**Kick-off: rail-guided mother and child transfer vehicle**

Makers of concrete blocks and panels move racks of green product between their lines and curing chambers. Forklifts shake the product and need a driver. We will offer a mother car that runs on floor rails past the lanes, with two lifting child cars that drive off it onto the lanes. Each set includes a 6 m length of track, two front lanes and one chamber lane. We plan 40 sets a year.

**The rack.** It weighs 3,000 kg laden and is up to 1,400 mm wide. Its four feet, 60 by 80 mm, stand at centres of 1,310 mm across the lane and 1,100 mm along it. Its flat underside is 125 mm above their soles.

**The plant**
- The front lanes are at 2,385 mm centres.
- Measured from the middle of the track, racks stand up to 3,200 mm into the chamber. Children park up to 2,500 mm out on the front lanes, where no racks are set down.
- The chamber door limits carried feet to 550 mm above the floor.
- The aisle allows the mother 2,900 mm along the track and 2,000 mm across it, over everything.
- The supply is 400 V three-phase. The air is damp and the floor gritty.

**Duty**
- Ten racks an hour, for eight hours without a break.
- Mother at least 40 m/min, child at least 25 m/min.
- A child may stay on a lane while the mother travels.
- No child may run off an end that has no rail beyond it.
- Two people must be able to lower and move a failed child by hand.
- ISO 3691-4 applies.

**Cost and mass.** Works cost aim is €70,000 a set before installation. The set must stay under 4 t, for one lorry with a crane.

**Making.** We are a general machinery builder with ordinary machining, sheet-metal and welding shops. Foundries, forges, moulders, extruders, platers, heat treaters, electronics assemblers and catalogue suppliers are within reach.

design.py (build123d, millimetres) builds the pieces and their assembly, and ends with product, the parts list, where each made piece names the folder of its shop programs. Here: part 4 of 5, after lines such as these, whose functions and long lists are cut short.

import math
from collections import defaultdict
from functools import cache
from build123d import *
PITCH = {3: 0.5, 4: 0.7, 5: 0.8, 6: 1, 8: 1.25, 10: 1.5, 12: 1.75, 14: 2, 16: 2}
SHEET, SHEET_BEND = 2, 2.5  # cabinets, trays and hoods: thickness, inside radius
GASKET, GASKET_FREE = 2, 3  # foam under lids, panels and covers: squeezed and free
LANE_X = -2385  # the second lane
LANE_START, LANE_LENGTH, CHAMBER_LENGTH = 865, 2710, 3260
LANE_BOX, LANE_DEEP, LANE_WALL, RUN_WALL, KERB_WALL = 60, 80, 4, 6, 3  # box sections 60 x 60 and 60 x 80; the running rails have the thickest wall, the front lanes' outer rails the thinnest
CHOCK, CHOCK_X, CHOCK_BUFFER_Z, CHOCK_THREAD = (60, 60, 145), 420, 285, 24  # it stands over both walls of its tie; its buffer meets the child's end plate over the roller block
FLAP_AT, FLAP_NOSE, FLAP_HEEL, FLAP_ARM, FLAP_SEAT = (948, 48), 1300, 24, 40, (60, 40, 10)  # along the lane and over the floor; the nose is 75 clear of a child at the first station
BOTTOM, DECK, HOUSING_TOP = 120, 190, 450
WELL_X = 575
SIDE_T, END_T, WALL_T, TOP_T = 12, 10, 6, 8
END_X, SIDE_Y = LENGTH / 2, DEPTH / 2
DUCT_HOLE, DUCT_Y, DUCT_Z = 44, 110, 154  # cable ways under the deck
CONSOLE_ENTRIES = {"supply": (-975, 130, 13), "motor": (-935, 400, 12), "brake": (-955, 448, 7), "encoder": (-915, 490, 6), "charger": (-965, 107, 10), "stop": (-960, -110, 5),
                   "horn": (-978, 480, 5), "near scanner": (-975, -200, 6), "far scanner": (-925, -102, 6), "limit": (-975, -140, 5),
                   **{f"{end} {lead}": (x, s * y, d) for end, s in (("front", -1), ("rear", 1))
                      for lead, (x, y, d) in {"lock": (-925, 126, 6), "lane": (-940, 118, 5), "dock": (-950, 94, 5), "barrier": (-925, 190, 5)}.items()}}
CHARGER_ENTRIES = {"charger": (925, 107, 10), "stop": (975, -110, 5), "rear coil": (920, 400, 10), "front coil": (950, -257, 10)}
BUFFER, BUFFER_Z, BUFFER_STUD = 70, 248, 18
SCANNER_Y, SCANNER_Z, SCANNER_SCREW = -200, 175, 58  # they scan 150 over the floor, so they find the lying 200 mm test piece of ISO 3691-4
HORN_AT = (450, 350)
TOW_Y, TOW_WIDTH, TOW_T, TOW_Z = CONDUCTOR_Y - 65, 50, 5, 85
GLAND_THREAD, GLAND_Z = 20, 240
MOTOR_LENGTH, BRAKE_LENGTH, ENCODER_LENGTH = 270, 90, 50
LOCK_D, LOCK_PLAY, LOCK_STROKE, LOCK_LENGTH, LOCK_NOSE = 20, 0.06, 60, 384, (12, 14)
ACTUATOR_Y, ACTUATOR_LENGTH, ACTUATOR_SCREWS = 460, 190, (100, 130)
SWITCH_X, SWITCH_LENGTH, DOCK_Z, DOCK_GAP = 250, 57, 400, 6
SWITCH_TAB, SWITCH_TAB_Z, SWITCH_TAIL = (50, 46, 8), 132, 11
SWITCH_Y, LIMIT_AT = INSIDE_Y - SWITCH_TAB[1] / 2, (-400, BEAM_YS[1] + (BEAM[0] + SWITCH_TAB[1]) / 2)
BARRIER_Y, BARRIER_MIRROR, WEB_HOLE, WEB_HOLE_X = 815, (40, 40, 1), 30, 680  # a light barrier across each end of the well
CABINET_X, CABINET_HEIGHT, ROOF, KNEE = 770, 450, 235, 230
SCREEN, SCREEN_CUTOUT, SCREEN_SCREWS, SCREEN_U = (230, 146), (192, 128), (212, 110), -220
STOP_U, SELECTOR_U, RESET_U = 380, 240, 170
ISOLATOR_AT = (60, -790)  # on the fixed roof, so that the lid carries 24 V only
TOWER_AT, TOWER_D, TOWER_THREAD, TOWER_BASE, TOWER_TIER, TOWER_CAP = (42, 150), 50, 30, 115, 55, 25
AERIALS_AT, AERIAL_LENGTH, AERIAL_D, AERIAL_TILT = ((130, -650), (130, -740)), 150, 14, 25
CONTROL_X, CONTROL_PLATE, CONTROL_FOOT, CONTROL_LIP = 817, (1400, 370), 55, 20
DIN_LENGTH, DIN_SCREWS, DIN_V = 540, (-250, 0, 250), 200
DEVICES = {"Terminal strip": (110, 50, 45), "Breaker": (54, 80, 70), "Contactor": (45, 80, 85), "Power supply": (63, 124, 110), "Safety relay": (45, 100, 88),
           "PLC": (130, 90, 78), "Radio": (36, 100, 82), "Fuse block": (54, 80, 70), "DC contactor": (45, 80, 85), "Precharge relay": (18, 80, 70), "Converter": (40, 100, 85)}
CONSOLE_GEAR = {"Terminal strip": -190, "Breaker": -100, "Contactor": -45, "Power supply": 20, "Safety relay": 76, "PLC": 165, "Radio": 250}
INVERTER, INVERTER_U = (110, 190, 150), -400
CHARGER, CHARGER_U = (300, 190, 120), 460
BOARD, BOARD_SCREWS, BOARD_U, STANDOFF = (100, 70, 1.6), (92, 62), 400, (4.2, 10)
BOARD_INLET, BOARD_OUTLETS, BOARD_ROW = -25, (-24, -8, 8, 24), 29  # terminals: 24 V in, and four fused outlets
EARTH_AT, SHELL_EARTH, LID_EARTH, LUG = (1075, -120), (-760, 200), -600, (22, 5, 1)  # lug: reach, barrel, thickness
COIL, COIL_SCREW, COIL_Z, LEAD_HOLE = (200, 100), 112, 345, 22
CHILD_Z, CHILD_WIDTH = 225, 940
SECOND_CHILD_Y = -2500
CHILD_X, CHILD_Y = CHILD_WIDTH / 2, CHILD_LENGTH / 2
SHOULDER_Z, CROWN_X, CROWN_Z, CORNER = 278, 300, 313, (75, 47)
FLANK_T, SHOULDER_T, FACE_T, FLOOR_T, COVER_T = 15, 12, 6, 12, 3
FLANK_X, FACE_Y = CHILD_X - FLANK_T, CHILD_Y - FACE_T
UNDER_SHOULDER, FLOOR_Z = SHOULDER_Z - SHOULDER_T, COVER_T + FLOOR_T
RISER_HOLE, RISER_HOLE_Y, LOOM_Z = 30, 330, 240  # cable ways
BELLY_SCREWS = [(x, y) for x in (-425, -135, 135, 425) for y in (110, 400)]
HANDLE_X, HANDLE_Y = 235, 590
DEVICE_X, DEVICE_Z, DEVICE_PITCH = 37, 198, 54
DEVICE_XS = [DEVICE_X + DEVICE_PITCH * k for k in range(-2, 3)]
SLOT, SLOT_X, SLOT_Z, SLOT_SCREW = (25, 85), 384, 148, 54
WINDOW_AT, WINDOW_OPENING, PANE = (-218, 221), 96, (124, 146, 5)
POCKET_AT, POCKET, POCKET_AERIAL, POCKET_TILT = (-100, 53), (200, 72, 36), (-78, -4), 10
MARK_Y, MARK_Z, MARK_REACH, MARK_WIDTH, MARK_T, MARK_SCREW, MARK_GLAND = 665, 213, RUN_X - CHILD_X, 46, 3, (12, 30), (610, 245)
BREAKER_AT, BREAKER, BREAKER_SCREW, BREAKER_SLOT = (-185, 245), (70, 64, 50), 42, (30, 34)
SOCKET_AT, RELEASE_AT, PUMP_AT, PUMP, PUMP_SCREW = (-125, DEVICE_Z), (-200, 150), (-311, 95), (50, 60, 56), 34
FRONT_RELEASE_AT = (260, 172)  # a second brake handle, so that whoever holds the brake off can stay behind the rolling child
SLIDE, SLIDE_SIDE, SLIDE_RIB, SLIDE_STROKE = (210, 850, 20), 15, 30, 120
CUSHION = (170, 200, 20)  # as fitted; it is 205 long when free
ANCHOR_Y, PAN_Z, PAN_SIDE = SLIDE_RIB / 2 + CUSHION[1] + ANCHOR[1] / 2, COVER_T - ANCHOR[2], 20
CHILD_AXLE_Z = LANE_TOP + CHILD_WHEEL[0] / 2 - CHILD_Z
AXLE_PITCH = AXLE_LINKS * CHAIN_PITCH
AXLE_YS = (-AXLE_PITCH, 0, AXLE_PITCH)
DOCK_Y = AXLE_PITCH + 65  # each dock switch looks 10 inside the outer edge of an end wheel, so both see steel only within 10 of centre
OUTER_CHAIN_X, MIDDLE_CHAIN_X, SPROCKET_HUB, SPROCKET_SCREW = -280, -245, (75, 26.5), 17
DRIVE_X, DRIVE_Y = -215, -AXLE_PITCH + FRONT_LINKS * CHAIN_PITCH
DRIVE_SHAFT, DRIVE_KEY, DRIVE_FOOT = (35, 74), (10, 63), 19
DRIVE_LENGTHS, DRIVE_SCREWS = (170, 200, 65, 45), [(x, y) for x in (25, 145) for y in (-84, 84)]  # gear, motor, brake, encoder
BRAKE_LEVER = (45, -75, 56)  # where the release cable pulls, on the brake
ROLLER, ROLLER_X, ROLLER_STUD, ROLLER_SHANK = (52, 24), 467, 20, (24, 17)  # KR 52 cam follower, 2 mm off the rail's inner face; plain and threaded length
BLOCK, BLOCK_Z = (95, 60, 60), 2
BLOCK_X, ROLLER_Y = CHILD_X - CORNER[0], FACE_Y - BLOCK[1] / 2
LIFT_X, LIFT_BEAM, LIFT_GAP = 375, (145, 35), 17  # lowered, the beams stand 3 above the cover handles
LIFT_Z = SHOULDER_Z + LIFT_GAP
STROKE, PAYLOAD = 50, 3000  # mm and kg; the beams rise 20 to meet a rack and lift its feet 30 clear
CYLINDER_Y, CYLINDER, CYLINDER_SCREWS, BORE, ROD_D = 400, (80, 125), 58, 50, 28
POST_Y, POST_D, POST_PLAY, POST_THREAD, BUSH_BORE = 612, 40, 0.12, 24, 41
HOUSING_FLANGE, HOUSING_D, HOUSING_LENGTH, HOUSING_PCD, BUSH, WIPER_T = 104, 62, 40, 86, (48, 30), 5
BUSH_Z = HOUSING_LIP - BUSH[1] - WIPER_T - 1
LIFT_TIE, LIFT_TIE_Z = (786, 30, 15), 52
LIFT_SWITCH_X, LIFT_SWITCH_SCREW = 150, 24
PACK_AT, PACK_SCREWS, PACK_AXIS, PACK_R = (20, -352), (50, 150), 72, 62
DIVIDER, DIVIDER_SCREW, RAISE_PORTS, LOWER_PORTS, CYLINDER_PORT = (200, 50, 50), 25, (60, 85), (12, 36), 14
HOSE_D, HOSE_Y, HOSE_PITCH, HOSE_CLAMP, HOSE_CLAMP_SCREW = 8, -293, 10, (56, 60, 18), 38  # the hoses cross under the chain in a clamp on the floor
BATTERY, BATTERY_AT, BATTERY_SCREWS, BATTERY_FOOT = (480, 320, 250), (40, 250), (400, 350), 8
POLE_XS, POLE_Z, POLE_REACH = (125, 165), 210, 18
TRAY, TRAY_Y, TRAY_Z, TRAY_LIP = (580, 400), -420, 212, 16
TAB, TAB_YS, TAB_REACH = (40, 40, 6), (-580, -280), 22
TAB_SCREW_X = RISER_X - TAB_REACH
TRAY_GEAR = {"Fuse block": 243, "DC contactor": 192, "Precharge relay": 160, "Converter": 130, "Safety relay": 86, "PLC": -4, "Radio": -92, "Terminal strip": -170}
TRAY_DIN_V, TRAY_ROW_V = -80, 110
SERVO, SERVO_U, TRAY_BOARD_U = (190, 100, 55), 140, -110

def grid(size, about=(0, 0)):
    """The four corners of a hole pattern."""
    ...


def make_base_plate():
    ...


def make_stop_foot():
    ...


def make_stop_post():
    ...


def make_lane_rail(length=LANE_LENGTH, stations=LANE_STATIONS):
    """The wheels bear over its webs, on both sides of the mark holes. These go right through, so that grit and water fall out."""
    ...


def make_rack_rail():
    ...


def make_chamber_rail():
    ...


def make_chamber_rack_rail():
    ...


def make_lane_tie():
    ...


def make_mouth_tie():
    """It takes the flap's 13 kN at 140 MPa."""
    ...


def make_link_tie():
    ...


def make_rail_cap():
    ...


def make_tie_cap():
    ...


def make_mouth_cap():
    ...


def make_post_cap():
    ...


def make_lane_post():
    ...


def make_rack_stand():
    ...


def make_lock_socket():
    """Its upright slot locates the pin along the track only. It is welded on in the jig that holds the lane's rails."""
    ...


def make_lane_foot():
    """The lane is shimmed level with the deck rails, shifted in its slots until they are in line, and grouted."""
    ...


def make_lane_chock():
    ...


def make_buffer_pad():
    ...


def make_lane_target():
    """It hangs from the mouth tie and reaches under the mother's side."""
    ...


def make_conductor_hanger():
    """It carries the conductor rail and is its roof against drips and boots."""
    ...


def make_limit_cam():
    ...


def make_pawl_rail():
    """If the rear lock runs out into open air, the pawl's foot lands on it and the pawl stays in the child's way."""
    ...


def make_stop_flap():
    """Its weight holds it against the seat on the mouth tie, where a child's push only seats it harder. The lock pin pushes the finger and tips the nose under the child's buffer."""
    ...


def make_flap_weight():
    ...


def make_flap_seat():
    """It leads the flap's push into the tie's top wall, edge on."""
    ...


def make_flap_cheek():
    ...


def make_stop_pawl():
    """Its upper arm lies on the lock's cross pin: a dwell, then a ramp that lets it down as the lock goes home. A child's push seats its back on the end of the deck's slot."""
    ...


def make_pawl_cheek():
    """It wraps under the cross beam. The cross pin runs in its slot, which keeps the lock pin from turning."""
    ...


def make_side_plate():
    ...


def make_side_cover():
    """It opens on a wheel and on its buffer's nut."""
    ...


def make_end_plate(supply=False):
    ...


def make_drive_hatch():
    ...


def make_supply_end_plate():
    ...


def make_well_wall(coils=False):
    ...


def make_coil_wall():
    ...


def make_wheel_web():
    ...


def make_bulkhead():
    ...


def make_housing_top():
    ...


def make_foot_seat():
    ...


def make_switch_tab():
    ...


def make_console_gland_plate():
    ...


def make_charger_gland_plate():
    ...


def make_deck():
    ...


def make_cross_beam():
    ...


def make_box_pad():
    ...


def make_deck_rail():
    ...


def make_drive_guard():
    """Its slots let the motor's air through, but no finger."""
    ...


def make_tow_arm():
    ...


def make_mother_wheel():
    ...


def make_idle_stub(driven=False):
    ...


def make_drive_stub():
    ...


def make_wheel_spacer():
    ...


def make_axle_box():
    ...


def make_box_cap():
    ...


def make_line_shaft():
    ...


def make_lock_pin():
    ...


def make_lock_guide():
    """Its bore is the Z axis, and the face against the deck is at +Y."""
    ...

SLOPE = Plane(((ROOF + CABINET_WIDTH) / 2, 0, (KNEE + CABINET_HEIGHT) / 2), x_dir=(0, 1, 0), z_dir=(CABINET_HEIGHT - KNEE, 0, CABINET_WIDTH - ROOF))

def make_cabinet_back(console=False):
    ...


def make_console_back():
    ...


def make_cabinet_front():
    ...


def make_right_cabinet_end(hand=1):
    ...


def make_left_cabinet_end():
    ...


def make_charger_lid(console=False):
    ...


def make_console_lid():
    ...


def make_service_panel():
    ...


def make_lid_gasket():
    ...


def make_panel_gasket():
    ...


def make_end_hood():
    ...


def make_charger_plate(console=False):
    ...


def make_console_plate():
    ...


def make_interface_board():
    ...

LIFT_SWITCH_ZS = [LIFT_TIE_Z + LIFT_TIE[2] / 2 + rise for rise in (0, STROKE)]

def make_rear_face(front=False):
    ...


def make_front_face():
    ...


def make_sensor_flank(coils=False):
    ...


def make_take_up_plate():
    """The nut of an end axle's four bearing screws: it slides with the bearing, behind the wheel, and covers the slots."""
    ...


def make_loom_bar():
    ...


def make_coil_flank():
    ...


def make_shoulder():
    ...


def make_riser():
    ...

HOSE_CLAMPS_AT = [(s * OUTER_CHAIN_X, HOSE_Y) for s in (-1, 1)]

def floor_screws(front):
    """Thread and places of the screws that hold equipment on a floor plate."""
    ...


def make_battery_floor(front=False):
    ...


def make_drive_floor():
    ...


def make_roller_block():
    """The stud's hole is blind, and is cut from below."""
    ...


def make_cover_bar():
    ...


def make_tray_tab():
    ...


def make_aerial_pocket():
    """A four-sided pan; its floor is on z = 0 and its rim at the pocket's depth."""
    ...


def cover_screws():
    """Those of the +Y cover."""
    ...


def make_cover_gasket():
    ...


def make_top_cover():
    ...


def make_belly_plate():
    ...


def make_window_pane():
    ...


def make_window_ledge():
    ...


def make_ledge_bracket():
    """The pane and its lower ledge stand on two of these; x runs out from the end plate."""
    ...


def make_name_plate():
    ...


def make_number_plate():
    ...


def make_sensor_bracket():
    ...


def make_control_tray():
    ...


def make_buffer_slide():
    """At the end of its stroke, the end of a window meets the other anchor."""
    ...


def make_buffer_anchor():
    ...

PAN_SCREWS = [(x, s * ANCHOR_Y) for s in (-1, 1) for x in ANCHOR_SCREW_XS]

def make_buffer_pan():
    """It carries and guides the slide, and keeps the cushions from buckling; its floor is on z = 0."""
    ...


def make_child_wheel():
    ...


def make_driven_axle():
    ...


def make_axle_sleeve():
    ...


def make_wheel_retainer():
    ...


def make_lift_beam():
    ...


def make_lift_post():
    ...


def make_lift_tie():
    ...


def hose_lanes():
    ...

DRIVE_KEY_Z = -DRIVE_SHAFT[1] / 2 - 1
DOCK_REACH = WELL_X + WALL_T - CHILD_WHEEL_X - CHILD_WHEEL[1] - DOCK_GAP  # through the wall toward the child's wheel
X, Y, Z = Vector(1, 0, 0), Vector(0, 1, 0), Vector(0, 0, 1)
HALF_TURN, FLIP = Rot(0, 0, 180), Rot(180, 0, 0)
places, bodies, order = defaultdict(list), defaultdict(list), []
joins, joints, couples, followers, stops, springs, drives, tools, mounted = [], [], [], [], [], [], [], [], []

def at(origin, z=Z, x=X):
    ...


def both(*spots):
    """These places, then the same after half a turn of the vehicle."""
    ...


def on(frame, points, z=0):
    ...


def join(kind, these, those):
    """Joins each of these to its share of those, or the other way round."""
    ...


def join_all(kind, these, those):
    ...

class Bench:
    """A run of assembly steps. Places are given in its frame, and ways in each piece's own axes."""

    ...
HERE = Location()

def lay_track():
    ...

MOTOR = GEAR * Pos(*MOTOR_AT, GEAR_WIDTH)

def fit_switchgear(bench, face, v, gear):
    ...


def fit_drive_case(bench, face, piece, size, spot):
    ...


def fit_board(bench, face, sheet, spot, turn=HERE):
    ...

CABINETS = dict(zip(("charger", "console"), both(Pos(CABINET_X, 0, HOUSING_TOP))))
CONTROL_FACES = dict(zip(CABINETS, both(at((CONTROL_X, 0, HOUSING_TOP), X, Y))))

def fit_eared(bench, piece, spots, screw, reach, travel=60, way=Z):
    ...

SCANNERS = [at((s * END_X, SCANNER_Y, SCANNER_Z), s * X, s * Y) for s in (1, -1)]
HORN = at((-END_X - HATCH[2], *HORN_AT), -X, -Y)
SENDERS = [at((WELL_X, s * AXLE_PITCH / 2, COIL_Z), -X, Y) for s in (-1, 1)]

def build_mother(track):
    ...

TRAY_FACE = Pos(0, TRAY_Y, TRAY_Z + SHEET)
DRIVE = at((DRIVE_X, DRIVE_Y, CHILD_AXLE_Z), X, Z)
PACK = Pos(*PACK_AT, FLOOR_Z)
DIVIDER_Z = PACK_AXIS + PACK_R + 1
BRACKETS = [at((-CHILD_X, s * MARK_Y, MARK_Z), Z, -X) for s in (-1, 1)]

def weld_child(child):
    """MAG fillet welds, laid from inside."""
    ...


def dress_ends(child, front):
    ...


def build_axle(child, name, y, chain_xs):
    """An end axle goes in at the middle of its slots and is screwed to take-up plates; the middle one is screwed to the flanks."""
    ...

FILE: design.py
def fit_lift(child, name):
    guides = both(*[Pos(LIFT_X, s * POST_Y, SHOULDER_Z) for s in (-1, 1)])
    rams = both(*[Pos(LIFT_X, s * CYLINDER_Y, UNDER_SHOULDER) for s in (-1, 1)])
    housings = child.fit("Guide housing", guides, travel=120)
    join("press", child.fit("Guide bush", [guide * Pos(0, 0, BUSH_Z) for guide in guides], travel=120), housings)
    join("press", child.fit("Post wiper", [guide * Pos(0, 0, BUSH_Z + BUSH[1]) for guide in guides], travel=120), housings)
    radius = HOUSING_PCD / 2
    child.fit("Housing screw", [guide * Rot(0, 0, 120 * k) * Pos(radius, 0, -SHOULDER_T) * FLIP for guide in guides for k in range(3)], [60 * Z, -radius * X, 240 * Z])
    cylinders = [child.fit_unit(ram, [("Cylinder barrel", child.body, HERE), ("Cylinder rod", name, HERE)], [-110 * Z, -180 * X, 320 * Z]) for ram in rams]
    cylinder = cylinders[-1]
    child.fit("Cylinder screw", [spot for ram in rams for spot in on(ram, grid((CYLINDER_SCREWS, CYLINDER_SCREWS)), SHOULDER_T)])
    join("rests", child.fit("Lift beam", both(Pos(LIFT_X, 0, LIFT_Z)), body=name), [ram for _, ram in cylinders])
    feet = [(k * LIFT_X, s * POST_Y) for k in (-1, 1) for s in (-1, 1)]
    child.fit("Lift post", on(HERE, feet, LIFT_TIE_Z + LIFT_TIE[2]), -Z, 320, body=name)
    child.fit("Beam screw", on(HERE, feet, LIFT_Z + LIFT_BEAM[1]), travel=80, body=name)
    child.fit("Lift tie", both(Pos(0, POST_Y, LIFT_TIE_Z)), -Z, 100, body=name)
    child.fit("Tie screw", [spot * FLIP for spot in on(HERE, feet, LIFT_TIE_Z)], travel=100, body=name)
    for x, y in HOSE_CLAMPS_AT:
        clamp = at((x, y, FLOOR_Z), Z, math.copysign(1, x) * Y)
        child.fit("Hose clamp", [clamp], [20 * Z, 100 * Y, 320 * Z])
        child.fit("Case screw", on(clamp, [(-HOSE_CLAMP_SCREW, 0), (HOSE_CLAMP_SCREW, 0)], 4), [30 * Z, 100 * Y, 320 * Z])
    child.fit("Power pack", [PACK], travel=320)
    child.fit("Foot screw", on(PACK, grid(PACK_SCREWS), 8), travel=320)
    child.fit("Flow divider", [PACK * Pos(0, 0, DIVIDER_Z)], travel=200)
    child.fit("Divider screw", on(PACK, [(-DIVIDER_SCREW, 0), (DIVIDER_SCREW, 0)], DIVIDER_Z + DIVIDER[2]), travel=200)
    child.joint(name, "slide", child.body, Pos(0, 0, LIFT_Z), [0, STROKE])
    stops.extend({"joint": name, "at": end, "between": cylinder} for end in (0, STROKE))
    # Four 50 bores at 4.5 MPa, and at the relief valve's 6 MPa; 5 l/min raise them 10 mm/s.
    drives.append({"joint": name, "by": cylinder, "rated": 35300, "peak": 47000, "speed": 10, "brake": True})
    tools.append({"on": [copy for copy in bodies[name] if copy.startswith("Lift beam")][0], "at": list((child.frame * Pos(0, 0, LIFT_Z + LIFT_BEAM[1])).position), "payload_kg": PAYLOAD})


def fit_child_drive(child, name, front, middle, rear):
    """Chains drive all three axles, so whichever of them meets a step in the rails climbs it."""
    shaft = f"{name} output"
    motor = child.aside(f"{name} gearmotor", shaft)
    stack = [Pos(0, 0, sum(DRIVE_LENGTHS[:k])) for k in range(4)]
    unit = motor.fit_unit(DRIVE, [("Drive gear", name, HERE), ("Drive output", shaft, HERE), *zip(("Drive motor", "Drive brake", "Drive encoder"), [name] * 3, stack[1:])])
    motor.fit("Drive key", [DRIVE * Pos(0, 0, DRIVE_KEY_Z)], X)
    seats, pinions = [DRIVE * Pos(0, 0, x - DRIVE_X) for x in (MIDDLE_CHAIN_X, OUTER_CHAIN_X)], []
    for seat in seats:
        pinions += motor.fit("Motor sprocket", [seat], -Z, 100)
        motor.fit("Motor sprocket screw", [seat * at((0, DRIVE_SHAFT[0] / 2 + 16, SPROCKET_SCREW), Y)])
    child.fit_group(motor, travel=320)
    child.fit("Gearmotor screw", on(HERE, floor_screws(True)[10], FLOOR_Z + DRIVE_FOOT), travel=320)
    chains = [child.place("Front chain", seats[1]), child.place("Middle chain", at((MIDDLE_CHAIN_X, 0, CHILD_AXLE_Z), X, Z)),
              child.place("Rear chain", at((OUTER_CHAIN_X, AXLE_PITCH, CHILD_AXLE_Z), X, Z))]
    child.steps += [{"put": [chain], "in_place": "threaded"} for chain in chains]
    child.joint(shaft, "hinge", name, DRIVE)
    couples.extend([{"follows": shaft, "drive": f"{name} front axle", "between": [pinions[1], *front], "belt": chains[0]},
                    {"follows": f"{name} middle axle", "drive": shaft, "between": [middle[0], pinions[0]], "belt": chains[1]},
                    {"follows": f"{name} rear axle", "drive": f"{name} middle axle", "between": [*rear, middle[1]], "belt": chains[2]}])
    # 1.5 kW at 1500 rpm through 30:1 gives 260 N m, which is 2600 N on the 200 wheels at 520 mm/s.
    drives.append({"joint": name, "by": unit[:2], "rated": 2600, "peak": 5200, "speed": 520, "brake": True})


def fit_child_electrics(child, name):
    battery = Pos(*BATTERY_AT, FLOOR_Z)
    child.fit("Battery", [battery], travel=320)
    child.fit("Foot screw", on(battery, grid(BATTERY_SCREWS), BATTERY_FOOT), travel=320)
    tray = child.aside(f"{name} tray")
    sheet = tray.fit("Control tray", [TRAY_FACE])
    fit_switchgear(tray, TRAY_FACE, TRAY_DIN_V, TRAY_GEAR)
    fit_drive_case(tray, TRAY_FACE, "Servo drive", SERVO, (SERVO_U, TRAY_ROW_V))
    fit_board(tray, TRAY_FACE, sheet, (TRAY_BOARD_U, TRAY_ROW_V), HALF_TURN)
    child.fit_group(tray, travel=140)
    child.fit("Tray screw", on(HERE, [(s * TAB_SCREW_X, y) for s in (-1, 1) for y in TAB_YS], TRAY_Z + SHEET), travel=140)
    fit_eared(child, "Receiving coil", [at((CHILD_X, s * AXLE_PITCH / 2, COIL_Z - CHILD_Z), X, Y) for s in (-1, 1)], "Case screw", COIL_SCREW, 100)
    child.fit("Sensor gland", [at((-CHILD_X, s * MARK_GLAND[0], MARK_GLAND[1]), -X, Y) for s in (-1, 1)], travel=100)
    child.fit("Sensor bracket", BRACKETS, X, 100)
    child.fit("Case screw", [bracket * at((MARK_T, s * MARK_SCREW[0], MARK_SCREW[1]), X, Y) for bracket in BRACKETS for s in (-1, 1)], travel=100)
    for bracket in BRACKETS:
        child.fit_unit(bracket * Pos(MARK_REACH, 0, 0) * FLIP, [("Mark sensor", name, HERE), ("Mark sensor head", name, HERE)])
        child.fit("Sensor nut", [bracket * Pos(MARK_REACH, 0, MARK_T)])


def fit_buffer(child, name, anchors, **words):
    """The two cushions are the springs that keep the slide centred."""
    slide = child.fit("Buffer slide", [Pos(0, 0, PAN_Z)], -Z, body=name)
    middle, z = (SLIDE_RIB + CUSHION[1]) / 2, PAN_Z + SLIDE[2] / 2
    join("glue", cushions := child.fit("Cushion", on(HERE, [(0, -middle), (0, middle)], PAN_Z), -Z), anchors)
    child.fit("Buffer pan", [Pos(0, 0, PAN_Z)], -Z)
    child.fit("Cover screw", [spot * FLIP for spot in on(HERE, PAN_SCREWS, PAN_Z - COVER_T)])
    child.joint(name, "slide", child.body, at((0, 0, z), Y), [-SLIDE_STROKE, SLIDE_STROKE], **words)
    stops.extend({"joint": name, "at": end, "between": [*slide, anchor]} for end, anchor in zip((SLIDE_STROKE, -SLIDE_STROKE), anchors))
    for cushion, s in zip(cushions, (-1, 1)):
        root, tip = [list((child.frame * Pos(0, s * (middle + k * CUSHION[1] / 2), z)).position) for k in (1, -1)]
        springs.append({"copy": cushion, "from": [child.body, root], "to": [name, tip]})
    return slide[0]


def build_child(track, name, parent, x, y, rail, span, **words):
    child = Bench(name, Pos(x, y, CHILD_Z), name)
    faces, bars, anchors = weld_child(child)
    dress_ends(child, faces[:1])
    axles = [f"{name} {which} axle" for which in ("front", "middle", "rear")]
    wheels, sprockets = zip(*[build_axle(child, *axle) for axle in zip(axles, AXLE_YS, ([OUTER_CHAIN_X], [MIDDLE_CHAIN_X, OUTER_CHAIN_X], [OUTER_CHAIN_X]))])
    couples.append({"follows": axles[0], "drive": name, "between": [wheels[0][0], rail], "friction": True})
    fit_lift(child, f"{name} lift")
    fit_child_drive(child, name, *sprockets)
    fit_child_electrics(child, name)
    for k, stud in enumerate(both(*[Pos(ROLLER_X, s * ROLLER_Y, BLOCK_Z) * FLIP for s in (-1, 1)]), 1):
        child.fit_unit(stud, [("Roller stud", name, HERE), ("Guide roller", f"{name} roller {k}", HERE)])
        child.joint(f"{name} roller {k}", "hinge", name, stud)
    child.fit("Belly plate", [HERE], -Z, 80)
    child.fit("Cover screw", both(*[spot * FLIP for spot in on(HERE, BELLY_SCREWS)]))
    slide = fit_buffer(child, f"{name} buffer", anchors, **words)
    join_all("glue", child.fit("Cover gasket", [Pos(0, 0, CROWN_Z)]), bars)
    for turn, end in zip(both(Pos(0, 0, CROWN_Z + GASKET)), ("rear", "front")):
        cover, handles = child.aside(f"{name} {end} cover"), [(-HANDLE_X, HANDLE_Y), (HANDLE_X, HANDLE_Y)]
        cover.fit("Top cover", [turn])
        cover.fit("Cover handle", on(turn, handles, COVER_T))
        cover.fit("Stud nut", [spot * FLIP for spot in on(turn, handles)])
        child.fit_group(cover, travel=60)
        child.fit("Cover screw", on(turn, cover_screws(), COVER_T))
    track.fit_group(child, travel=750)
    child.joint(name, "slide", parent, at((0, 0, CHILD_AXLE_Z), Y), span, lifts_off=True, **words)
    return faces, slide


LANE_RUN, CHAMBER_RUN = (LANE_START + length - (LANE_BOX + CHOCK[1]) / 2 - BUFFER - CHILD_Y for length in (LANE_LENGTH, CHAMBER_LENGTH))  # of a child's middle, to the buffers
CHILDREN = {"child": Pos(0, 0, CHILD_Z), "second child": Pos(LANE_X, SECOND_CHILD_Y, CHILD_Z)}
LOCKED, UNLOCKED = ({"front lock": stroke, "rear lock": stroke} for stroke in (LOCK_STROKE, 0))

track, (near_lane, next_lane, chamber_lane) = lay_track()
build_mother(track)
span = [-LANE_RUN, CHAMBER_RUN]
faces, _ = build_child(track, "child", "travel", 0, 0, "Deck rail-1", span, after=LOCKED)
stops += [{"joint": "child", "at": end, "between": [face, stop]} for end, face, stop in zip(span, faces, (near_lane["buffer"], chamber_lane["buffer"]))]
span = [-LANE_RUN - SECOND_CHILD_Y, -FLAP_NOSE - SLIDE[1] / 2 - SECOND_CHILD_Y]
faces, slide = build_child(track, "second child", "track", LANE_X, SECOND_CHILD_Y, next_lane["rail"], span)
stops += [{"joint": "second child", "at": end, "between": [face, stop]} for end, face, stop in zip(span, (faces[0], slide), (next_lane["buffer"], next_lane["flap"]))]
order += track.steps

# ---- Cables and hoses
# Mother, 400 V 3-phase 16 A: the plant's isolator and 30 mA residual current breaker > feed box > conductor rail > collector > main switch > breaker >
#   terminal strip, which feeds the 24 V supply and the charger.
#   Breaker > safety contactor > inverter > travel motor (4.8 A, 7.2 A peak; 2.5 mm2); its encoder has its own lead to the inverter.
#   24 V 10 A: supply > interface board > radio (0.5 A, T1A); PLC with touch panel, tower lamp and horn (1.5 A, T2.5A); safety relay with scanners,
#   barriers, lane and limit switches (1.5 A, T2.5A); and that relay's output contacts (T6.3A), which feed the contactor's coil (0.4 A), safe torque off
#   (0.1 A), the brake (1.7 A) and one lock actuator at a time (3.5 A, 4 A at a stall), whose own driver the PLC signals for 3 s at most: 5.7 A there, 9.2 A in all.
#   The PLC reads the dock switches, selector and start button. Frame, cabinet shells and lids each have their own earth lead.
# Child, 48 V 63 A: battery > DC breaker > fuse block > 24 V converter (10 A fuse), and > DC contactor > servo drive (36 A, 72 A peak; 2 x 16 mm2) and
#   power pack (25 A; 2 x 10 mm2). The drive feeds the motor (3 x 10 mm2) and encoder. The precharge relay (2 A fuse) fills the drive's capacitors through
#   its resistor before the contactor closes. Each receiving coil and the charging socket (15 A; 2 x 2.5 mm2) has a 20 A fuse in the fuse block, so the
#   breaker cuts them off too. The battery reports its charge by CAN to the PLC and the gauge; at 30 % the child is sent to the mother.
#   24 V 10 A: converter > interface board > radio, PLC, safety relay, and that relay's output contacts (3.5 A): contactor, precharge, safe torque off,
#   brake, and through the PLC the pack's starter relay and reversing valve. Mark and lift sensors reach the PLC, and the range sensors the safety relay,
#   through the terminal strip. The child counts its way by the encoder, and creeps until both mark sensors look into holes.
# Stops: the three safety relays are programmable and keep a safe link through the radios. Any stop button opens all three. Each then takes both safe
#   torque off channels from its drive, cuts the brake's own lead, drops its contactor, and stills locks and lift; it resets only when the contactor's
#   mirror contact reports it open. Scanners and range sensors stop their own vehicle, and so does 0.2 s without the link.
#   The limit switch cuts the mother's travel past the outer lanes; it is driven back at creep speed with the selector.
#   The mother travels only with both locks drawn back, both light barriers clear, and the child either seen by both dock switches or last reported at a
#   station by its mark sensors. The locks are drawn back only on the same terms, and each has 24 V only while its own lane switch sees a target.
#   Only the lock on the side where the child crosses runs out. The brake is held off until that pin is home or its 3 s are up, so that its nose draws the mother into line.
# A dead child is switched off and pumped down at its rear end plate, and charged where it stands or unbraked from the end behind it and pushed (150 N empty).
#   The mother works on until someone has to go up to the child; then its main switch is padlocked off.
# Oil, 4.5 MPa: power pack > flow divider > check valves > under the four pistons to raise, and > manifold > over them to lower, which also opens the check
#   valves; the hand pump feeds the same manifold from the tank, and lowers in 27 strokes. A burst hose drops nothing. The divider's relief valves level
#   the pistons at each end of the stroke. The beams follow them down by weight alone.
POWER, PLUS, CONTROL, EARTH, DATA, HOSE = "black rubber", "#c02020 plastic", "#85888c plastic", "#8fb82a plastic", "#2a6fb8 plastic", "#202020 rubber"
cables = []


def run(d, finish, body, points, frame=HERE):
    """A cable along straight legs, with bends of a little over three diameters."""
    points = [(frame * Pos(point)).position for point in points]
    ways = [(b - a).normalized() for a, b in zip(points, points[1:])]
    through = [(points[0], ways[0])]
    for corner, a, b in zip(points[1:], ways, ways[1:]):
        reach = 3.3 * d * math.tan(math.radians(a.get_angle(b)) / 2)
        through += [(corner - a * reach, a), (corner + b * reach, b)]
    through.append((points[-1], ways[-1]))
    cables.append({"d": d, "finish": finish, "through": [[body, [round(v, 1) for v in point], [round(v, 3) for v in way]] for point, way in through]})


def terminal(gear, rail_v, name, side, du=0, w=25):
    """A terminal on the upper (1) or lower (-1) side of a DIN rail device."""
    return Vector(gear[name] + du, rail_v + side * DEVICES[name][1] / 2, w)


def jumper(a, b, v):
    return [a, (a.X, v, a.Z), (b.X, v, b.Z), b]


def board_terminal(spot, side, du):
    return Vector(spot[0] + du, spot[1] + side * BOARD_ROW, STANDOFF[1] - SHEET + BOARD[2])


def from_board(start, end, v, w):
    return [start, (start.X, start.Y, w), (start.X, v, w), (end.X, v, end.Z), end]

def wire_mother():
    console, charger = CONTROL_FACES["console"], CONTROL_FACES["charger"]

    def lead(d, finish, points, frame=HERE):
        run(d, finish, "travel", points, frame)

    def post(name, side, du=0, w=25):
        return terminal(CONSOLE_GEAR, DIN_V, name, side, du, w)

    def into(face, end, level):
        """The last legs of a field cable: across to a terminal at that height above the housing, and into it."""
        return [(face * Pos(end.X, level, end.Z)).position, (face * Pos(end)).position]

    def behind(kind, u, depth):
        return (CABINETS[kind] * SLOPE.location * Pos(u, 0, GASKET + SHEET - depth)).position

    def upward(entry, z, end, level=80):
        """From that height up through the console's gland plate to a terminal."""
        (x, y, _), (corner, last) = CONSOLE_ENTRIES[entry], into(console, end, level)
        return [(x, y, z), (x, y, corner.Z), corner, last]

    def leftward(entry, end):
        """From under the deck through the left duct, over the line shaft and up into the console."""
        y = CONSOLE_ENTRIES[entry][1]
        return [(-625, y, DUCT_Z), (-625, y, 405), *upward(entry, 405, end)]

    drive_top, drive_bottom = (DIN_V + s * INVERTER[1] / 2 for s in (1, -1))
    head = -END_X - 100
    (x, y, d), switch = CONSOLE_ENTRIES["supply"], (CABINETS["console"] * Pos(*ISOLATOR_AT, CABINET_HEIGHT)).position
    lead(d, POWER, [(head, TOW_Y, TOW_Z + 18), (head, TOW_Y, GLAND_Z), (-1085, TOW_Y, GLAND_Z), (-1085, TOW_Y, 395), (x, y, 395), (x, y, 520), (-1040, switch.Y, 600), (switch.X, switch.Y, 600), switch - 46 * Z])
    lead(10, POWER, [switch - 36 * Z - 11 * X, switch - 36 * Z - 105 * X, (-930, 110, 800), *into(console, post("Breaker", 1, -10), 350)])
    lead(8, POWER, jumper(post("Breaker", -1, 8), post("Contactor", -1, 12), 120), console)
    lead(8, POWER, jumper(post("Breaker", -1, -14), post("Terminal strip", -1, 10), 130), console)
    lead(8, POWER, jumper(post("Contactor", 1, 0, 50), Vector(INVERTER_U, drive_top, 50), 335), console)
    lead(6, POWER, jumper(post("Terminal strip", 1, 40, 12), post("Power supply", 1, 0, 12), 300), console)
    lead(6, DATA, jumper(post("PLC", 1, -55, 45), Vector(INVERTER_U + 30, drive_top, 75), 322), console)
    lead(5, DATA, jumper(post("PLC", -1, 55, 45), post("Radio", -1, 8, 45), 120), console)
    lead(7, CONTROL, jumper(post("Terminal strip", 1, -20, 25), post("PLC", 1, -42, 12), 285), console)
    lead(4, CONTROL, jumper(post("Safety relay", -1, -5, 50), post("Contactor", -1, -8, 50), 115), console)  # coil and mirror contact
    lead(5, CONTROL, jumper(post("Safety relay", 1, -16, 58), Vector(INVERTER_U + 45, drive_top, 58), 314), console)  # safe torque off, and the drive's call for the brake
    lead(5, DATA, jumper(post("Safety relay", -1, 16, 56), post("Radio", -1, -8, 56), 108), console)
    lead(5, POWER, jumper(post("Safety relay", 1, 16, 25), post("PLC", 1, -20, 25), 272), console)
    board = (BOARD_U, DIN_V)
    lead(5, POWER, from_board(board_terminal(board, -1, BOARD_INLET), post("Power supply", -1, 0, 60), 60, 40), console)
    for k, (name, du) in enumerate((("Radio", 8), ("PLC", 58), ("Safety relay", 5), ("Safety relay", -8))):
        lead(4, CONTROL, from_board(board_terminal(board, 1, BOARD_OUTLETS[k]), post(name, 1, du, 12), 275 + 9 * k, 36), console)

    # Gearmotor
    motor, under = MOTOR.position, HOUSING_TOP + drive_bottom
    x, y, d = CONSOLE_ENTRIES["motor"]
    lead(d, POWER, [(x, y, under), (x, y, 405), (motor.X - 115, motor.Y + 112, 405), (motor.X - 115, motor.Y + 112, motor.Z + 52)])
    (x, y, d), (corner, last) = CONSOLE_ENTRIES["brake"], into(console, post("Safety relay", -1, -19, 42), 33)
    lead(d, POWER, [last, corner, (corner.X, y - 20, corner.Z), (x, y, corner.Z), (x, y, motor.Z + 97)])
    (x, y, d), plug = CONSOLE_ENTRIES["encoder"], motor.Y + MOTOR_LENGTH + BRAKE_LENGTH + ENCODER_LENGTH / 2
    lead(d, DATA, [(motor.X, plug, motor.Z + 42), (motor.X, plug, 405), (x, y, 405), (x, y, 500), (x, 440, 500), (x, 440, under)])

    # Lid and roof
    for u, end in ((STOP_U, post("Safety relay", 1, -5, 45)), (SELECTOR_U, post("PLC", 1, 45, 45)), (RESET_U, post("PLC", 1, 10, 45))):
        tail = behind("console", u, 76)
        lead(5, CONTROL, [behind("console", u, 46), tail, *into(console, end, tail.Z - HOUSING_TOP)])
    tail = behind("console", SCREEN_U, 70)
    lead(6, DATA, [behind("console", SCREEN_U, 30), tail, *into(console, post("PLC", 1, -30, 45), tail.Z - HOUSING_TOP + 10)])
    x, y, z = (CABINETS["console"] * Pos(*TOWER_AT, CABINET_HEIGHT)).position
    lead(6, CONTROL, [(x, y, z - 16), (x, y, z - 50), *into(console, post("PLC", 1, -10, 48), CABINET_HEIGHT - 50)])
    for k, spot in enumerate(AERIALS_AT):
        x, y, z = (CABINETS["console"] * Pos(*spot, CABINET_HEIGHT)).position
        lead(3, POWER, [(x, y, z - 10), (x, y, z - 40 - 8 * k), *into(console, post("Radio", 1, -10 + 10 * k, 50), CABINET_HEIGHT - 40 - 8 * k)])

    # Sensors and locks
    lead(5, CONTROL, [HORN.position, (-1095, *HORN_AT), (-1095, HORN_AT[0], 415), *upward("horn", 415, post("PLC", -1, -48, 12), 60)])
    lead(6, CONTROL, [SCANNERS[1].position, (-1095, SCANNER_Y, SCANNER_Z), (-1095, SCANNER_Y, 415), *upward("near scanner", 415, post("Safety relay", -1, -17, 12), 50)])
    y = CONSOLE_ENTRIES["far scanner"][1]
    lead(6, CONTROL, [SCANNERS[0].position, (1080, SCANNER_Y, SCANNER_Z), (1000, y, DUCT_Z), *leftward("far scanner", post("Safety relay", -1, -17, 25))])
    tail = SWITCH_TAB_Z + SWITCH_TAIL
    lead(5, CONTROL, [(*LIMIT_AT, tail), (*LIMIT_AT, DUCT_Z + 10), (-520, -DUCT_Y, DUCT_Z + 10), (-612, -DUCT_Y, DUCT_Z + 10), (-612, -140, 395), *upward("limit", 395, post("Safety relay", -1, -8, 12))])
    for end, s, device, (lock, lane, dock) in (("front", -1, "PLC", (-24, 16, -60)), ("rear", 1, "Terminal strip", (-25, -6, 45))):
        ys = {name: CONSOLE_ENTRIES[f"{end} {name}"][1] for name in ("lock", "lane", "dock", "barrier")}
        lead(6, POWER, [(0, s * (ACTUATOR_Y - ACTUATOR_LENGTH), DUCT_Z), (0, ys["lock"], DUCT_Z), *leftward(f"{end} lock", post(device, -1, lock))])
        lead(5, CONTROL, [(s * SWITCH_X, s * SWITCH_Y, tail), (s * SWITCH_X, s * SWITCH_Y, tail + 17), (s * SWITCH_X, ys["lane"], DUCT_Z), *leftward(f"{end} lane", post("Safety relay", -1, lane))])
        lead(5, CONTROL, [(WELL_X + WALL_T - DOCK_REACH + SWITCH_LENGTH, s * DOCK_Y, DOCK_Z), (680, s * DOCK_Y, DOCK_Z), (680, ys["dock"], DOCK_Z), (680, ys["dock"], DUCT_Z),
                          *leftward(f"{end} dock", post(device, -1, dock))])
        lead(5, CONTROL, [(-WELL_X - SWITCH_LENGTH, s * BARRIER_Y, DOCK_Z), (-WEB_HOLE_X, s * BARRIER_Y, DOCK_Z), (-WEB_HOLE_X, ys["barrier"], DOCK_Z),
                          *upward(f"{end} barrier", DOCK_Z, post("Safety relay", -1, 8 + 8 * s, 12))])
    (x, y, d), tail = CHARGER_ENTRIES["stop"], behind("charger", STOP_U, 80)
    lead(d, CONTROL, [behind("charger", STOP_U, 46), tail, (tail.X, tail.Y, 500), (x, y, 500), (x, y, 380), (650, y, 380), (650, y, DUCT_Z), *leftward("stop", post("Safety relay", -1, 5))])

    # Charger cabinet; then the earth leads of frame, shell and lid in each cabinet
    x, y, d = CHARGER_ENTRIES["charger"]
    lead(d, POWER, [*reversed(into(charger, post("Terminal strip", -1, 20), 80)), (x, -170, 530), (x, y, 530), (x, y, 400), (625, y, 400), (625, y, DUCT_Z), *leftward("charger", post("Terminal strip", -1, 28))])
    lead(8, POWER, jumper(post("Terminal strip", 1, 20), post("Breaker", 1), 285), charger)
    lead(8, POWER, jumper(post("Breaker", -1), Vector(CHARGER_U - 100, DIN_V - CHARGER[1] / 2, 40), 55), charger)
    under, (x, y, d) = HOUSING_TOP + DIN_V - CHARGER[1] / 2, CHARGER_ENTRIES["rear coil"]
    lead(d, POWER, [(x, y, under), (x, y, COIL_Z), (700, AXLE_PITCH / 2, COIL_Z), SENDERS[1].position])
    x, y, d = CHARGER_ENTRIES["front coil"]
    lead(d, POWER, [(920, 340, under), (920, 340, 495), (x, y, 495), (x, y, COIL_Z), SENDERS[0].position])
    reach, lift = LUG[0], LUG[1] / 2
    for kind, face in CONTROL_FACES.items():
        start, (u, w) = post("Terminal strip", -1, -2, 12), (EARTH_AT[1], EARTH_AT[0] - CONTROL_X - reach)
        lead(4, EARTH, [start, (start.X, 22, start.Z), (u, 22, w - 50), (u, lift, w - 25), (u, lift, w)], face)
        start, (u, v), w = post("Terminal strip", -1, -14, 12), SHELL_EARTH, CABINET_X + SHEET + lift - CONTROL_X
        lead(4, EARTH, [start, (start.X, 45, start.Z), (u, 45, start.Z), (u, 45, w), (u, v - reach, w)], face)
        start, lid = post("Terminal strip", 1, -45, 12), face.inverse() * CABINETS[kind] * SLOPE.location
        near, end = [(lid * Pos(LID_EARTH + du, 0, -lift)).position for du in (120, reach)]
        lead(4, EARTH, [start, (start.X, near.Y, start.Z), (near.X, near.Y, start.Z), near, end], face)


def wire_child(name, frame):
    def lead(d, finish, points, local=HERE):
        run(d, finish, name, points, frame * local)

    def post(device, side, du=0, w=25):
        return terminal(TRAY_GEAR, TRAY_DIN_V, device, side, du, w)

    def into(end, v):
        """The last legs of a field cable: level with a terminal at that place on the tray, and into it."""
        return [(TRAY_FACE * Pos(end.X, v, end.Z)).position, (TRAY_FACE * Pos(end)).position]

    servo_front, servo_rear = (TRAY_ROW_V + s * SERVO[1] / 2 for s in (-1, 1))

    def to_fuses(x, du):
        """Over the drive and down to the fuse block."""
        return [(x, -365, 287), *into(post("Fuse block", 1, du, 32), 0)]

    pole_y, pole_z, back = BATTERY_AT[1] + BATTERY[1] / 2 + POLE_REACH, FLOOR_Z + POLE_Z, FACE_Y - BREAKER[2]
    for pole, x, du, finish in zip(POLE_XS, (207, 219), (-11, 1), (PLUS, POWER)):
        lead(10, finish, [(BATTERY_AT[0] + pole, pole_y, pole_z), (BATTERY_AT[0] + pole, back, pole_z)])
        lead(10, finish, [(BATTERY_AT[0] + pole, back, 265), (BATTERY_AT[0] + pole, 580, 265), (x, 480, 271), (x, 60, 271), (x, -200, 287), *to_fuses(x, du)])
    x = -SOCKET_AT[0]
    lead(8, POWER, [(x, CHILD_Y - 46, DEVICE_Z), (x, 540, DEVICE_Z), (x, 460, 270), (196, 360, 270), (196, 60, 270), (196, -200, 287), *to_fuses(196, -22)])
    end = into(post("PLC", 1, -4), 0)[1]
    lead(5, DATA, [(end.X, BATTERY_AT[1] - BATTERY[1] / 2, end.Z), end])  # CAN
    lead(5, POWER, jumper(post("Fuse block", -1, -9, 42), post("Converter", -1, 8, 42), -155), TRAY_FACE)
    lead(4, POWER, jumper(post("Fuse block", -1, -20, 35), post("Precharge relay", -1, 0, 35), -145), TRAY_FACE)
    lead(4, CONTROL, jumper(post("Safety relay", -1, 10, 27), post("Precharge relay", -1, 0, 27), -158), TRAY_FACE)
    for d, finish, start in ((4, POWER, post("Precharge relay", 1)), (5, CONTROL, post("Safety relay", 1, 5)), (5, DATA, post("PLC", 1, 58))):  # precharge, safe torque off, commands
        lead(d, finish, [start, (start.X, servo_front, start.Z)], TRAY_FACE)
    relay = (PACK * Pos(-170, 22, PACK_AXIS + PACK_R + 6)).position
    pump = [*reversed(into(post("DC contactor", 1, -12, 48), 0)), (100, -405, 294), (10, -330, 294), (10, -190, 294), (-60, -190, 225), (relay.X, -190, 225), (relay.X, -255, relay.Z), relay]
    for s, finish in ((1, PLUS), (-1, POWER)):
        lead(9, finish, jumper(post("Fuse block", -1, 9, 19 + 7 * s), post("DC contactor", -1, -4, 19 + 7 * s), -165), TRAY_FACE)
        start = post("DC contactor", 1, 8 + 6 * s)
        lead(9, finish, [start, (start.X, servo_front, start.Z)], TRAY_FACE)
        lead(7, finish, [Vector(point) + Vector(5, 0, -5) * s for point in pump])
    start, valves = (TRAY_FACE * Pos(post("PLC", 1, 10, 53))).position, (PACK * Pos(0, PACK_R + 1, PACK_AXIS + 30)).position
    lead(5, CONTROL, [start, (start.X, -200, start.Z), (start.X, -200, 198), (valves.X, -236, 198), (valves.X, -236, valves.Z), valves])
    lead(4, CONTROL, jumper(post("Safety relay", -1, 5, 12), post("DC contactor", -1, -15, 12), -150), TRAY_FACE)  # coil and mirror contact
    lead(5, DATA, jumper(post("PLC", -1, -55, 12), post("Radio", -1, 0, 12), -155), TRAY_FACE)
    lead(7, CONTROL, jumper(post("PLC", 1, -50, 12), post("Terminal strip", 1, 45, 12), 0), TRAY_FACE)
    lead(5, DATA, jumper(post("Safety relay", -1, -16, 24), post("Radio", -1, 10, 24), -165), TRAY_FACE)
    lead(5, POWER, jumper(post("Safety relay", 1, -16, 12), post("PLC", 1, 30, 12), -8), TRAY_FACE)
    lead(5, CONTROL, jumper(post("Safety relay", -1, 16, 18), post("Terminal strip", -1, 20, 18), -175), TRAY_FACE)
    board = (TRAY_BOARD_U, TRAY_ROW_V)
    start, end = board_terminal(board, 1, -BOARD_INLET), post("Converter", 1, 0, 45)
    lead(5, POWER, [start, (start.X, start.Y, 45), (-20, start.Y, 45), (-20, 25, 45), (end.X, 25, 45), end], TRAY_FACE)
    for outlet, (device, du, w) in zip(BOARD_OUTLETS, (("Radio", -8, 24), ("PLC", -30, 30), ("Safety relay", -5, 35), ("Safety relay", 12, 40))):
        start, end = board_terminal(board, -1, -outlet), post(device, 1, du, w)
        lead(4, CONTROL, [start, (start.X, start.Y, w), (start.X, 50, w), (end.X, -5, w), end], TRAY_FACE)

    # Gearmotor, charging coils and oil
    gear, motor, brake, encoder = DRIVE_LENGTHS
    phases = [(8, POWER, gear + 150 + 8 * k, 82) for k in (-1, 0, 1)]
    for d, finish, x, plug in (*phases, (6, DATA, gear + motor + brake + encoder / 2, 42)):
        x, socket = DRIVE_X + x, min(DRIVE_X + x, SERVO_U + SERVO[0] / 2 - 10)
        lead(d, finish, [(socket, TRAY_Y + servo_rear, 250), (x, DRIVE_Y, 250), (x, DRIVE_Y, CHILD_AXLE_Z + plug)])
    (corner, last), x = into(post("Safety relay", 1, 16, 58), 0), DRIVE_X + gear + motor + 30
    lead(6, POWER, [last, corner, (corner.X, -350, 274), (x, DRIVE_Y, 274), (x, DRIVE_Y, CHILD_AXLE_Z + 72)])
    (u, z), lever = RELEASE_AT, (DRIVE * Pos(0, 0, gear + motor) * Pos(BRAKE_LEVER)).position
    lead(6, HOSE, [(-u, CHILD_Y - 46, z), (-u, 620, z), (284, 560, lever.Z), (284, lever.Y, lever.Z), lever])  # the rear brake release's Bowden cable
    u, z = FRONT_RELEASE_AT
    lead(6, HOSE, [(u, 46 - CHILD_Y, z), (u, -620, z), (300, -560, lever.Z), (300, lever.Y - 10, lever.Z), lever - 10 * Y])  # the front one's; either pulls the lever alone
    for s in (-1, 1):
        y, z, x = s * AXLE_PITCH / 2, COIL_Z - CHILD_Z, 235 - 5 * s
        lead(8, POWER, [(CHILD_X, y, z), (420, y, z), (420, y - s * 60, LOOM_Z), (420, 6 * s, LOOM_Z), (x, 6 * s, LOOM_Z), (x, -110, 287), *to_fuses(x, 17 - 5 * s)])
    x, y, z = -PUMP_AT[0], FACE_Y - PUMP[2] / 2, PUMP_AT[1] - PUMP[1] / 2
    tank, manifold = [(PACK * Pos(port)).position for port in ((180, PACK_R, PACK_AXIS), (DIVIDER[0] / 2, 0, DIVIDER_Z + DIVIDER[2] / 2))]
    for lane, ends in ((x - 6, [(x - 6, -235, tank.Z), (tank.X, -235, tank.Z), tank]), (x + 6, [(x + 6, -235, manifold.Z), (190, manifold.Y, manifold.Z), manifold])):
        lead(HOSE_D, HOSE, [(lane, y, z), (lane, y, FLOOR_Z + 5), (lane, -235, FLOOR_Z + 5), *ends])
    lanes, low, drop = [HOSE_Y + lane for lane in hose_lanes()], FLOOR_Z + HOSE_D / 2 + 1, -280
    hoses = [(RAISE_PORTS[1], 1, 1, lanes[2]), (RAISE_PORTS[0], 1, -1, lanes[1]), (LOWER_PORTS[1], -1, 1, lanes[3]), (LOWER_PORTS[0], -1, -1, lanes[0])]
    for s in (-1, 1):
        for k, (port, side, end, lane) in enumerate(hoses):
            start, z = (PACK * Pos(s * port, DIVIDER[1] / 2 + 12, DIVIDER_Z + DIVIDER[2] / 2)).position, low + 12 * k
            x, y = s * (LIFT_X + side * CYLINDER_PORT), end * CYLINDER_Y
            lead(HOSE_D, HOSE, [start, (start.X, drop, start.Z), (start.X, drop, z), (s * 150, drop, z), (s * 225, lane, low), (x, lane, low), (x, y, low), (x, y, UNDER_SHOULDER - CYLINDER[1] - 12)])

    # Front end
    for x, end in zip(DEVICE_XS, (post("Safety relay", -1, -5, 50), *[post("PLC", -1, du, 35) for du in (-32, 10, 35, 55)])):
        corner, last = into(end, -170)
        lead(4, CONTROL, [(x, 46 - CHILD_Y, DEVICE_Z), (x, -636, DEVICE_Z), (x, -636, last.Z), corner, last])
    for s, du in ((-1, -45), (1, 45)):
        corner, last = into(post("Terminal strip", -1, du), -220)
        lead(5, CONTROL, [(s * (SLOT_X - 15), 12 - FACE_Y, SLOT_Z), (s * 320, 12 - FACE_Y, SLOT_Z), (corner.X, corner.Y, SLOT_Z), corner, last])
    lead(4, CONTROL, [(WINDOW_AT[0] + 25, 26 - FACE_Y, LOOM_Z), into(post("Terminal strip", -1, WINDOW_AT[0] + 25 - TRAY_GEAR["Terminal strip"], 26), 0)[1]])
    corner, last = into(post("PLC", -1, -55, 44), -185)
    lead(4, DATA, [(WINDOW_AT[0] + 40, 26 - FACE_Y, last.Z), (WINDOW_AT[0] + 40, corner.Y, last.Z), corner, last])  # CAN
    x, z = [a + b for a, b in zip(POCKET_AT, POCKET_AERIAL)]
    corner, last = into(post("Radio", -1, 0, 50), -170)
    lead(3, POWER, [(x, POCKET[2] + 10 - FACE_Y, z), (x, -634, z), (x, -634, last.Z), corner, last])

    # Rear end and mark sensors: a loom along the left side of the battery
    def forward(x, y, end):
        return [(x, y, LOOM_Z), (x, -330, LOOM_Z), *into(end, 0)]

    tail = -DEVICE_XS[0]
    lead(5, CONTROL, [(tail, CHILD_Y - 46, DEVICE_Z), (tail, 600, DEVICE_Z), (tail, 540, 275), (-215, 540, 275), (-215, -400, 275), *into(post("Safety relay", 1, 5, 58), 0)])
    for s, x, du in ((-1, -240, -22), (1, -210, 20)):
        lead(5, CONTROL, [(s * (SLOT_X - 15), FACE_Y - 12, SLOT_Z), (s * 265, FACE_Y - 12, SLOT_Z), (s * 265, FACE_Y - 12, LOOM_Z), (s * 265, 600, LOOM_Z), *forward(x, 520, post("Terminal strip", 1, du))])
    for z, x, du in zip(LIFT_SWITCH_ZS, (-230, -220), (-8, 6)):
        lead(4, CONTROL, [(-LIFT_SWITCH_X - 15, 665, z), (x, 665, z), *forward(x, 665, post("Terminal strip", 1, du))])
    for s in (-1, 1):
        x, gland = -CHILD_X - MARK_REACH, s * MARK_GLAND[0]
        outside = [(x, s * MARK_Y, MARK_Z + 25), (x, s * MARK_Y, MARK_Z + 58), (x, gland, MARK_GLAND[1]), (-435, gland, MARK_GLAND[1]), (-435, s * RISER_HOLE_Y, LOOM_Z)]
        lead(5, CONTROL, outside + (forward(-255, RISER_HOLE_Y, post("Terminal strip", 1, -36)) if s > 0 else into(post("Terminal strip", 1, -49), -RISER_HOLE_Y - TRAY_Y)))


wire_mother()
for child_name, child_frame in CHILDREN.items():
    wire_child(child_name, child_frame)


# ---- Materials, finishes and bought units
STEEL, C45, ALLOY, DC01, GALVANISED = "mild steel S235", "steel C45", "alloy steel 42CrMo4", "steel DC01", "galvanised steel DX51D"
FOAM, RUBBER = "foam", "rubber EPDM"
ORANGE, CHILD_GREY, TOP_GREY, PALE_GREY = "#d24426 paint", "#8f897b paint", "#aaa69c paint", "#b4b8b4 paint"
TRACK_GREY, DARK, MOTOR_BLUE = "#9b9e99 paint", "#3a3c3c paint", "#46688c paint"
CONDUCTOR = "enclosed conductor rail 4-pole 400 V 50 A, IP23, with end caps, feed box, collector and floating towing head"
ROLLER_BEARING = "sealed spherical roller bearing BS2-2210-2RS, 50 x 90 x 28"
FLANGE_BEARING = "sealed flange bearing UCF209"
CAM_FOLLOWER = "cam follower bearing KR 52 PP"
TRAVEL_GEARMOTOR = "hollow-shaft helical gearmotor 400 V 2.2 kW, 25:1, with 24 V hand-release spring brake and 1024-pulse encoder"
CHILD_GEARMOTOR = "helical servo gearmotor 48 V 1.5 kW, 30:1, on slotted feet, with 24 V hand-release spring brake and encoder"
LOCK_ACTUATOR = "self-locking linear actuator 24 V, 1 kN, 60 stroke, with limit switches and a built-in reversing driver limited to 4 A"
LIFT_CYLINDER = "double-acting hydraulic block cylinder, 50 bore, 50 stroke, with pilot-operated check valve, tilting saddle, rod wiper and both ports in its base"
TOWER = "LED tower lamp 50 mm, 24 V, three tiers"
PROXIMITY = "inductive proximity switch M18, 24 V, 12 mm, with lock nut"
SAFETY_SWITCH = "inductive safety switch M18, 24 V, 12 mm, two channels, with lock nut"
MARK_SENSOR = "laser photoelectric sensor M18, 24 V, with background suppression"


def made(name, material, finish):
    return {name: {"folder": name.lower().replace(" ", "_").replace("-", "_"), "material": material, "finish": finish}}


def bought(name, finish, grams, *threads):
    return {"bought": name, "finish": finish, "grams": grams, **({"threads": list(threads)} if threads else {})}


def tapped(d, mouth, depth, pitch=None):
    return {"male": False, "d": d, "pitch": pitch or PITCH[d], "from": list(mouth), "to": list(Vector(mouth) + depth)}


def stud(d, length, pitch=None):
    return {**tapped(d, (0, 0, 0), -length * Z, pitch), "male": True}


def copies(name, piece):
    return [spot * piece for spot in places[name]]


if __name__ == "__main__":
    assembly = Compound(children=[
        *copies("Base plate", make_base_plate()),  # Base plate
        *copies("Stop foot", make_stop_foot()),  # Stop foot
        *copies("Stop post", make_stop_post()),  # Stop post
        *copies("Lane rail", make_lane_rail()),  # Lane rail
        *copies("Rack rail", make_rack_rail()),  # Rack rail
        *copies("Chamber rail", make_chamber_rail()),  # Chamber rail
        *copies("Chamber rack rail", make_chamber_rack_rail()),  # Chamber rack rail
        *copies("Lane tie", make_lane_tie()),  # Lane tie
        *copies("Mouth tie", make_mouth_tie()),  # Mouth tie
        *copies("Link tie", make_link_tie()),  # Link tie
        *copies("Lane post", make_lane_post()),  # Lane post
        *copies("Lane foot", make_lane_foot()),  # Lane foot
        *copies("Lane chock", make_lane_chock()),  # Lane chock
        *copies("Lane target", make_lane_target()),  # Lane target
        *copies("Rail cap", make_rail_cap()),  # Rail cap
        *copies("Tie cap", make_tie_cap()),  # Tie cap
        *copies("Mouth cap", make_mouth_cap()),  # Mouth cap
        *copies("Post cap", make_post_cap()),  # Post cap
        *copies("Rack stand", make_rack_stand()),  # Rack stand
        *copies("Lock socket", make_lock_socket()),  # Lock socket
        *copies("Buffer pad", make_buffer_pad()),  # Buffer pad
        *copies("Conductor hanger", make_conductor_hanger()),  # Conductor hanger
        *copies("Limit cam", make_limit_cam()),  # Limit cam
        *copies("Pawl rail", make_pawl_rail()),  # Pawl rail
        *copies("Stop flap", make_stop_flap()),  # Stop flap
        *copies("Flap weight", make_flap_weight()),  # Flap weight
        *copies("Flap seat", make_flap_seat()),  # Flap seat
        *copies("Flap cheek", make_flap_cheek()),  # Flap cheek
        *copies("Deck", make_deck()),  # Deck
        *copies("Cross beam", make_cross_beam()),  # Cross beam
        *copies("Coil wall", make_coil_wall()),  # Coil wall
        *copies("Well wall", make_well_wall()),  # Well wall
        *copies("Side plate", make_side_plate()),  # Side plate
        *copies("Housing top", make_housing_top()),  # Housing top
        *copies("Wheel web", make_wheel_web()),  # Wheel web
        *copies("Bulkhead", make_bulkhead()),  # Bulkhead
        *copies("End plate", make_end_plate()),  # End plate
        *copies("Supply end plate", make_supply_end_plate()),  # Supply end plate
        *copies("Box pad", make_box_pad()),  # Box pad
        *copies("Foot seat", make_foot_seat()),  # Foot seat
        *copies("Switch tab", make_switch_tab()),  # Switch tab
        *copies("Pawl cheek", make_pawl_cheek()),  # Pawl cheek
        *copies("Stop pawl", make_stop_pawl()),  # Stop pawl
        *copies("Drive hatch", make_drive_hatch()),  # Drive hatch
        *copies("Side cover", make_side_cover()),  # Side cover
        *copies("Deck rail", make_deck_rail()),  # Deck rail
        *copies("Drive guard", make_drive_guard()),  # Drive guard
        *copies("Guard tab", make_tray_tab()),  # Guard tab
        *copies("Tow arm", make_tow_arm()),  # Tow arm
        *copies("Mother wheel", make_mother_wheel()),  # Mother wheel
        *copies("Idle stub", make_idle_stub()),  # Idle stub
        *copies("Drive stub", make_drive_stub()),  # Drive stub
        *copies("Wheel spacer", make_wheel_spacer()),  # Wheel spacer
        *copies("Axle box", make_axle_box()),  # Axle box
        *copies("Box cap", make_box_cap()),  # Box cap
        *copies("Line shaft", make_line_shaft()),  # Line shaft
        *copies("Lock pin", make_lock_pin()),  # Lock pin
        *copies("Lock guide", make_lock_guide()),  # Lock guide
        *copies("Cabinet back", make_cabinet_back()),  # Cabinet back
        *copies("Console back", make_console_back()),  # Console back
        *copies("Cabinet front", make_cabinet_front()),  # Cabinet front
        *copies("Right cabinet end", make_right_cabinet_end()),  # Right cabinet end
        *copies("Left cabinet end", make_left_cabinet_end()),  # Left cabinet end
        *copies("Charger lid", make_charger_lid()),  # Charger lid
        *copies("Console lid", make_console_lid()),  # Console lid
        *copies("Service panel", make_service_panel()),  # Service panel
        *copies("End hood", make_end_hood()),  # End hood
        *copies("Lid gasket", make_lid_gasket()),  # Lid gasket
        *copies("Panel gasket", make_panel_gasket()),  # Panel gasket
        *copies("Cover gasket", make_cover_gasket()),  # Cover gasket
        *copies("Console gland plate", make_console_gland_plate()),  # Console gland plate
        *copies("Charger gland plate", make_charger_gland_plate()),  # Charger gland plate
        *copies("Charger plate", make_charger_plate()),  # Charger plate
        *copies("Console plate", make_console_plate()),  # Console plate
        *copies("Control tray", make_control_tray()),  # Control tray
        *copies("Interface board", make_interface_board()),  # Interface board
        *copies("Drive floor", make_drive_floor()),  # Drive floor
        *copies("Battery floor", make_battery_floor()),  # Battery floor
        *copies("Coil flank", make_coil_flank()),  # Coil flank
        *copies("Sensor flank", make_sensor_flank()),  # Sensor flank
        *copies("Roller block", make_roller_block()),  # Roller block
        *copies("Front face", make_front_face()),  # Front face
        *copies("Rear face", make_rear_face()),  # Rear face
        *copies("Shoulder", make_shoulder()),  # Shoulder
        *copies("Riser", make_riser()),  # Riser
        *copies("Tray tab", make_tray_tab()),  # Tray tab
        *copies("Cover bar", make_cover_bar()),  # Cover bar
        *copies("Loom bar", make_loom_bar()),  # Loom bar
        *copies("Take-up plate", make_take_up_plate()),  # Take-up plate
        *copies("Belly plate", make_belly_plate()),  # Belly plate
        *copies("Buffer slide", make_buffer_slide()),  # Buffer slide
        *copies("Buffer anchor", make_buffer_anchor()),  # Buffer anchor
        *copies("Buffer pan", make_buffer_pan()),  # Buffer pan
        *copies("Sensor bracket", make_sensor_bracket()),  # Sensor bracket
        *copies("Lift tie", make_lift_tie()),  # Lift tie
        *copies("Aerial pocket", make_aerial_pocket()),  # Aerial pocket
        *copies("Top cover", make_top_cover()),  # Top cover
        *copies("Lift beam", make_lift_beam()),  # Lift beam
        *copies("Window pane", make_window_pane()),  # Window pane
        *copies("Window ledge", make_window_ledge()),  # Window ledge
        *copies("Ledge bracket", make_ledge_bracket()),  # Ledge bracket
        *copies("Name plate", make_name_plate()),  # Name plate
        *copies("Number plate", make_number_plate()),  # Number plate
        *copies("Child wheel", make_child_wheel()),  # Child wheel
        *copies("Driven axle", make_driven_axle()),  # Driven axle
        *copies("Axle sleeve", make_axle_sleeve()),  # Axle sleeve
        *copies("Wheel retainer", make_wheel_retainer()),  # Wheel retainer
        *copies("Lift post", make_lift_post()),  # Lift post
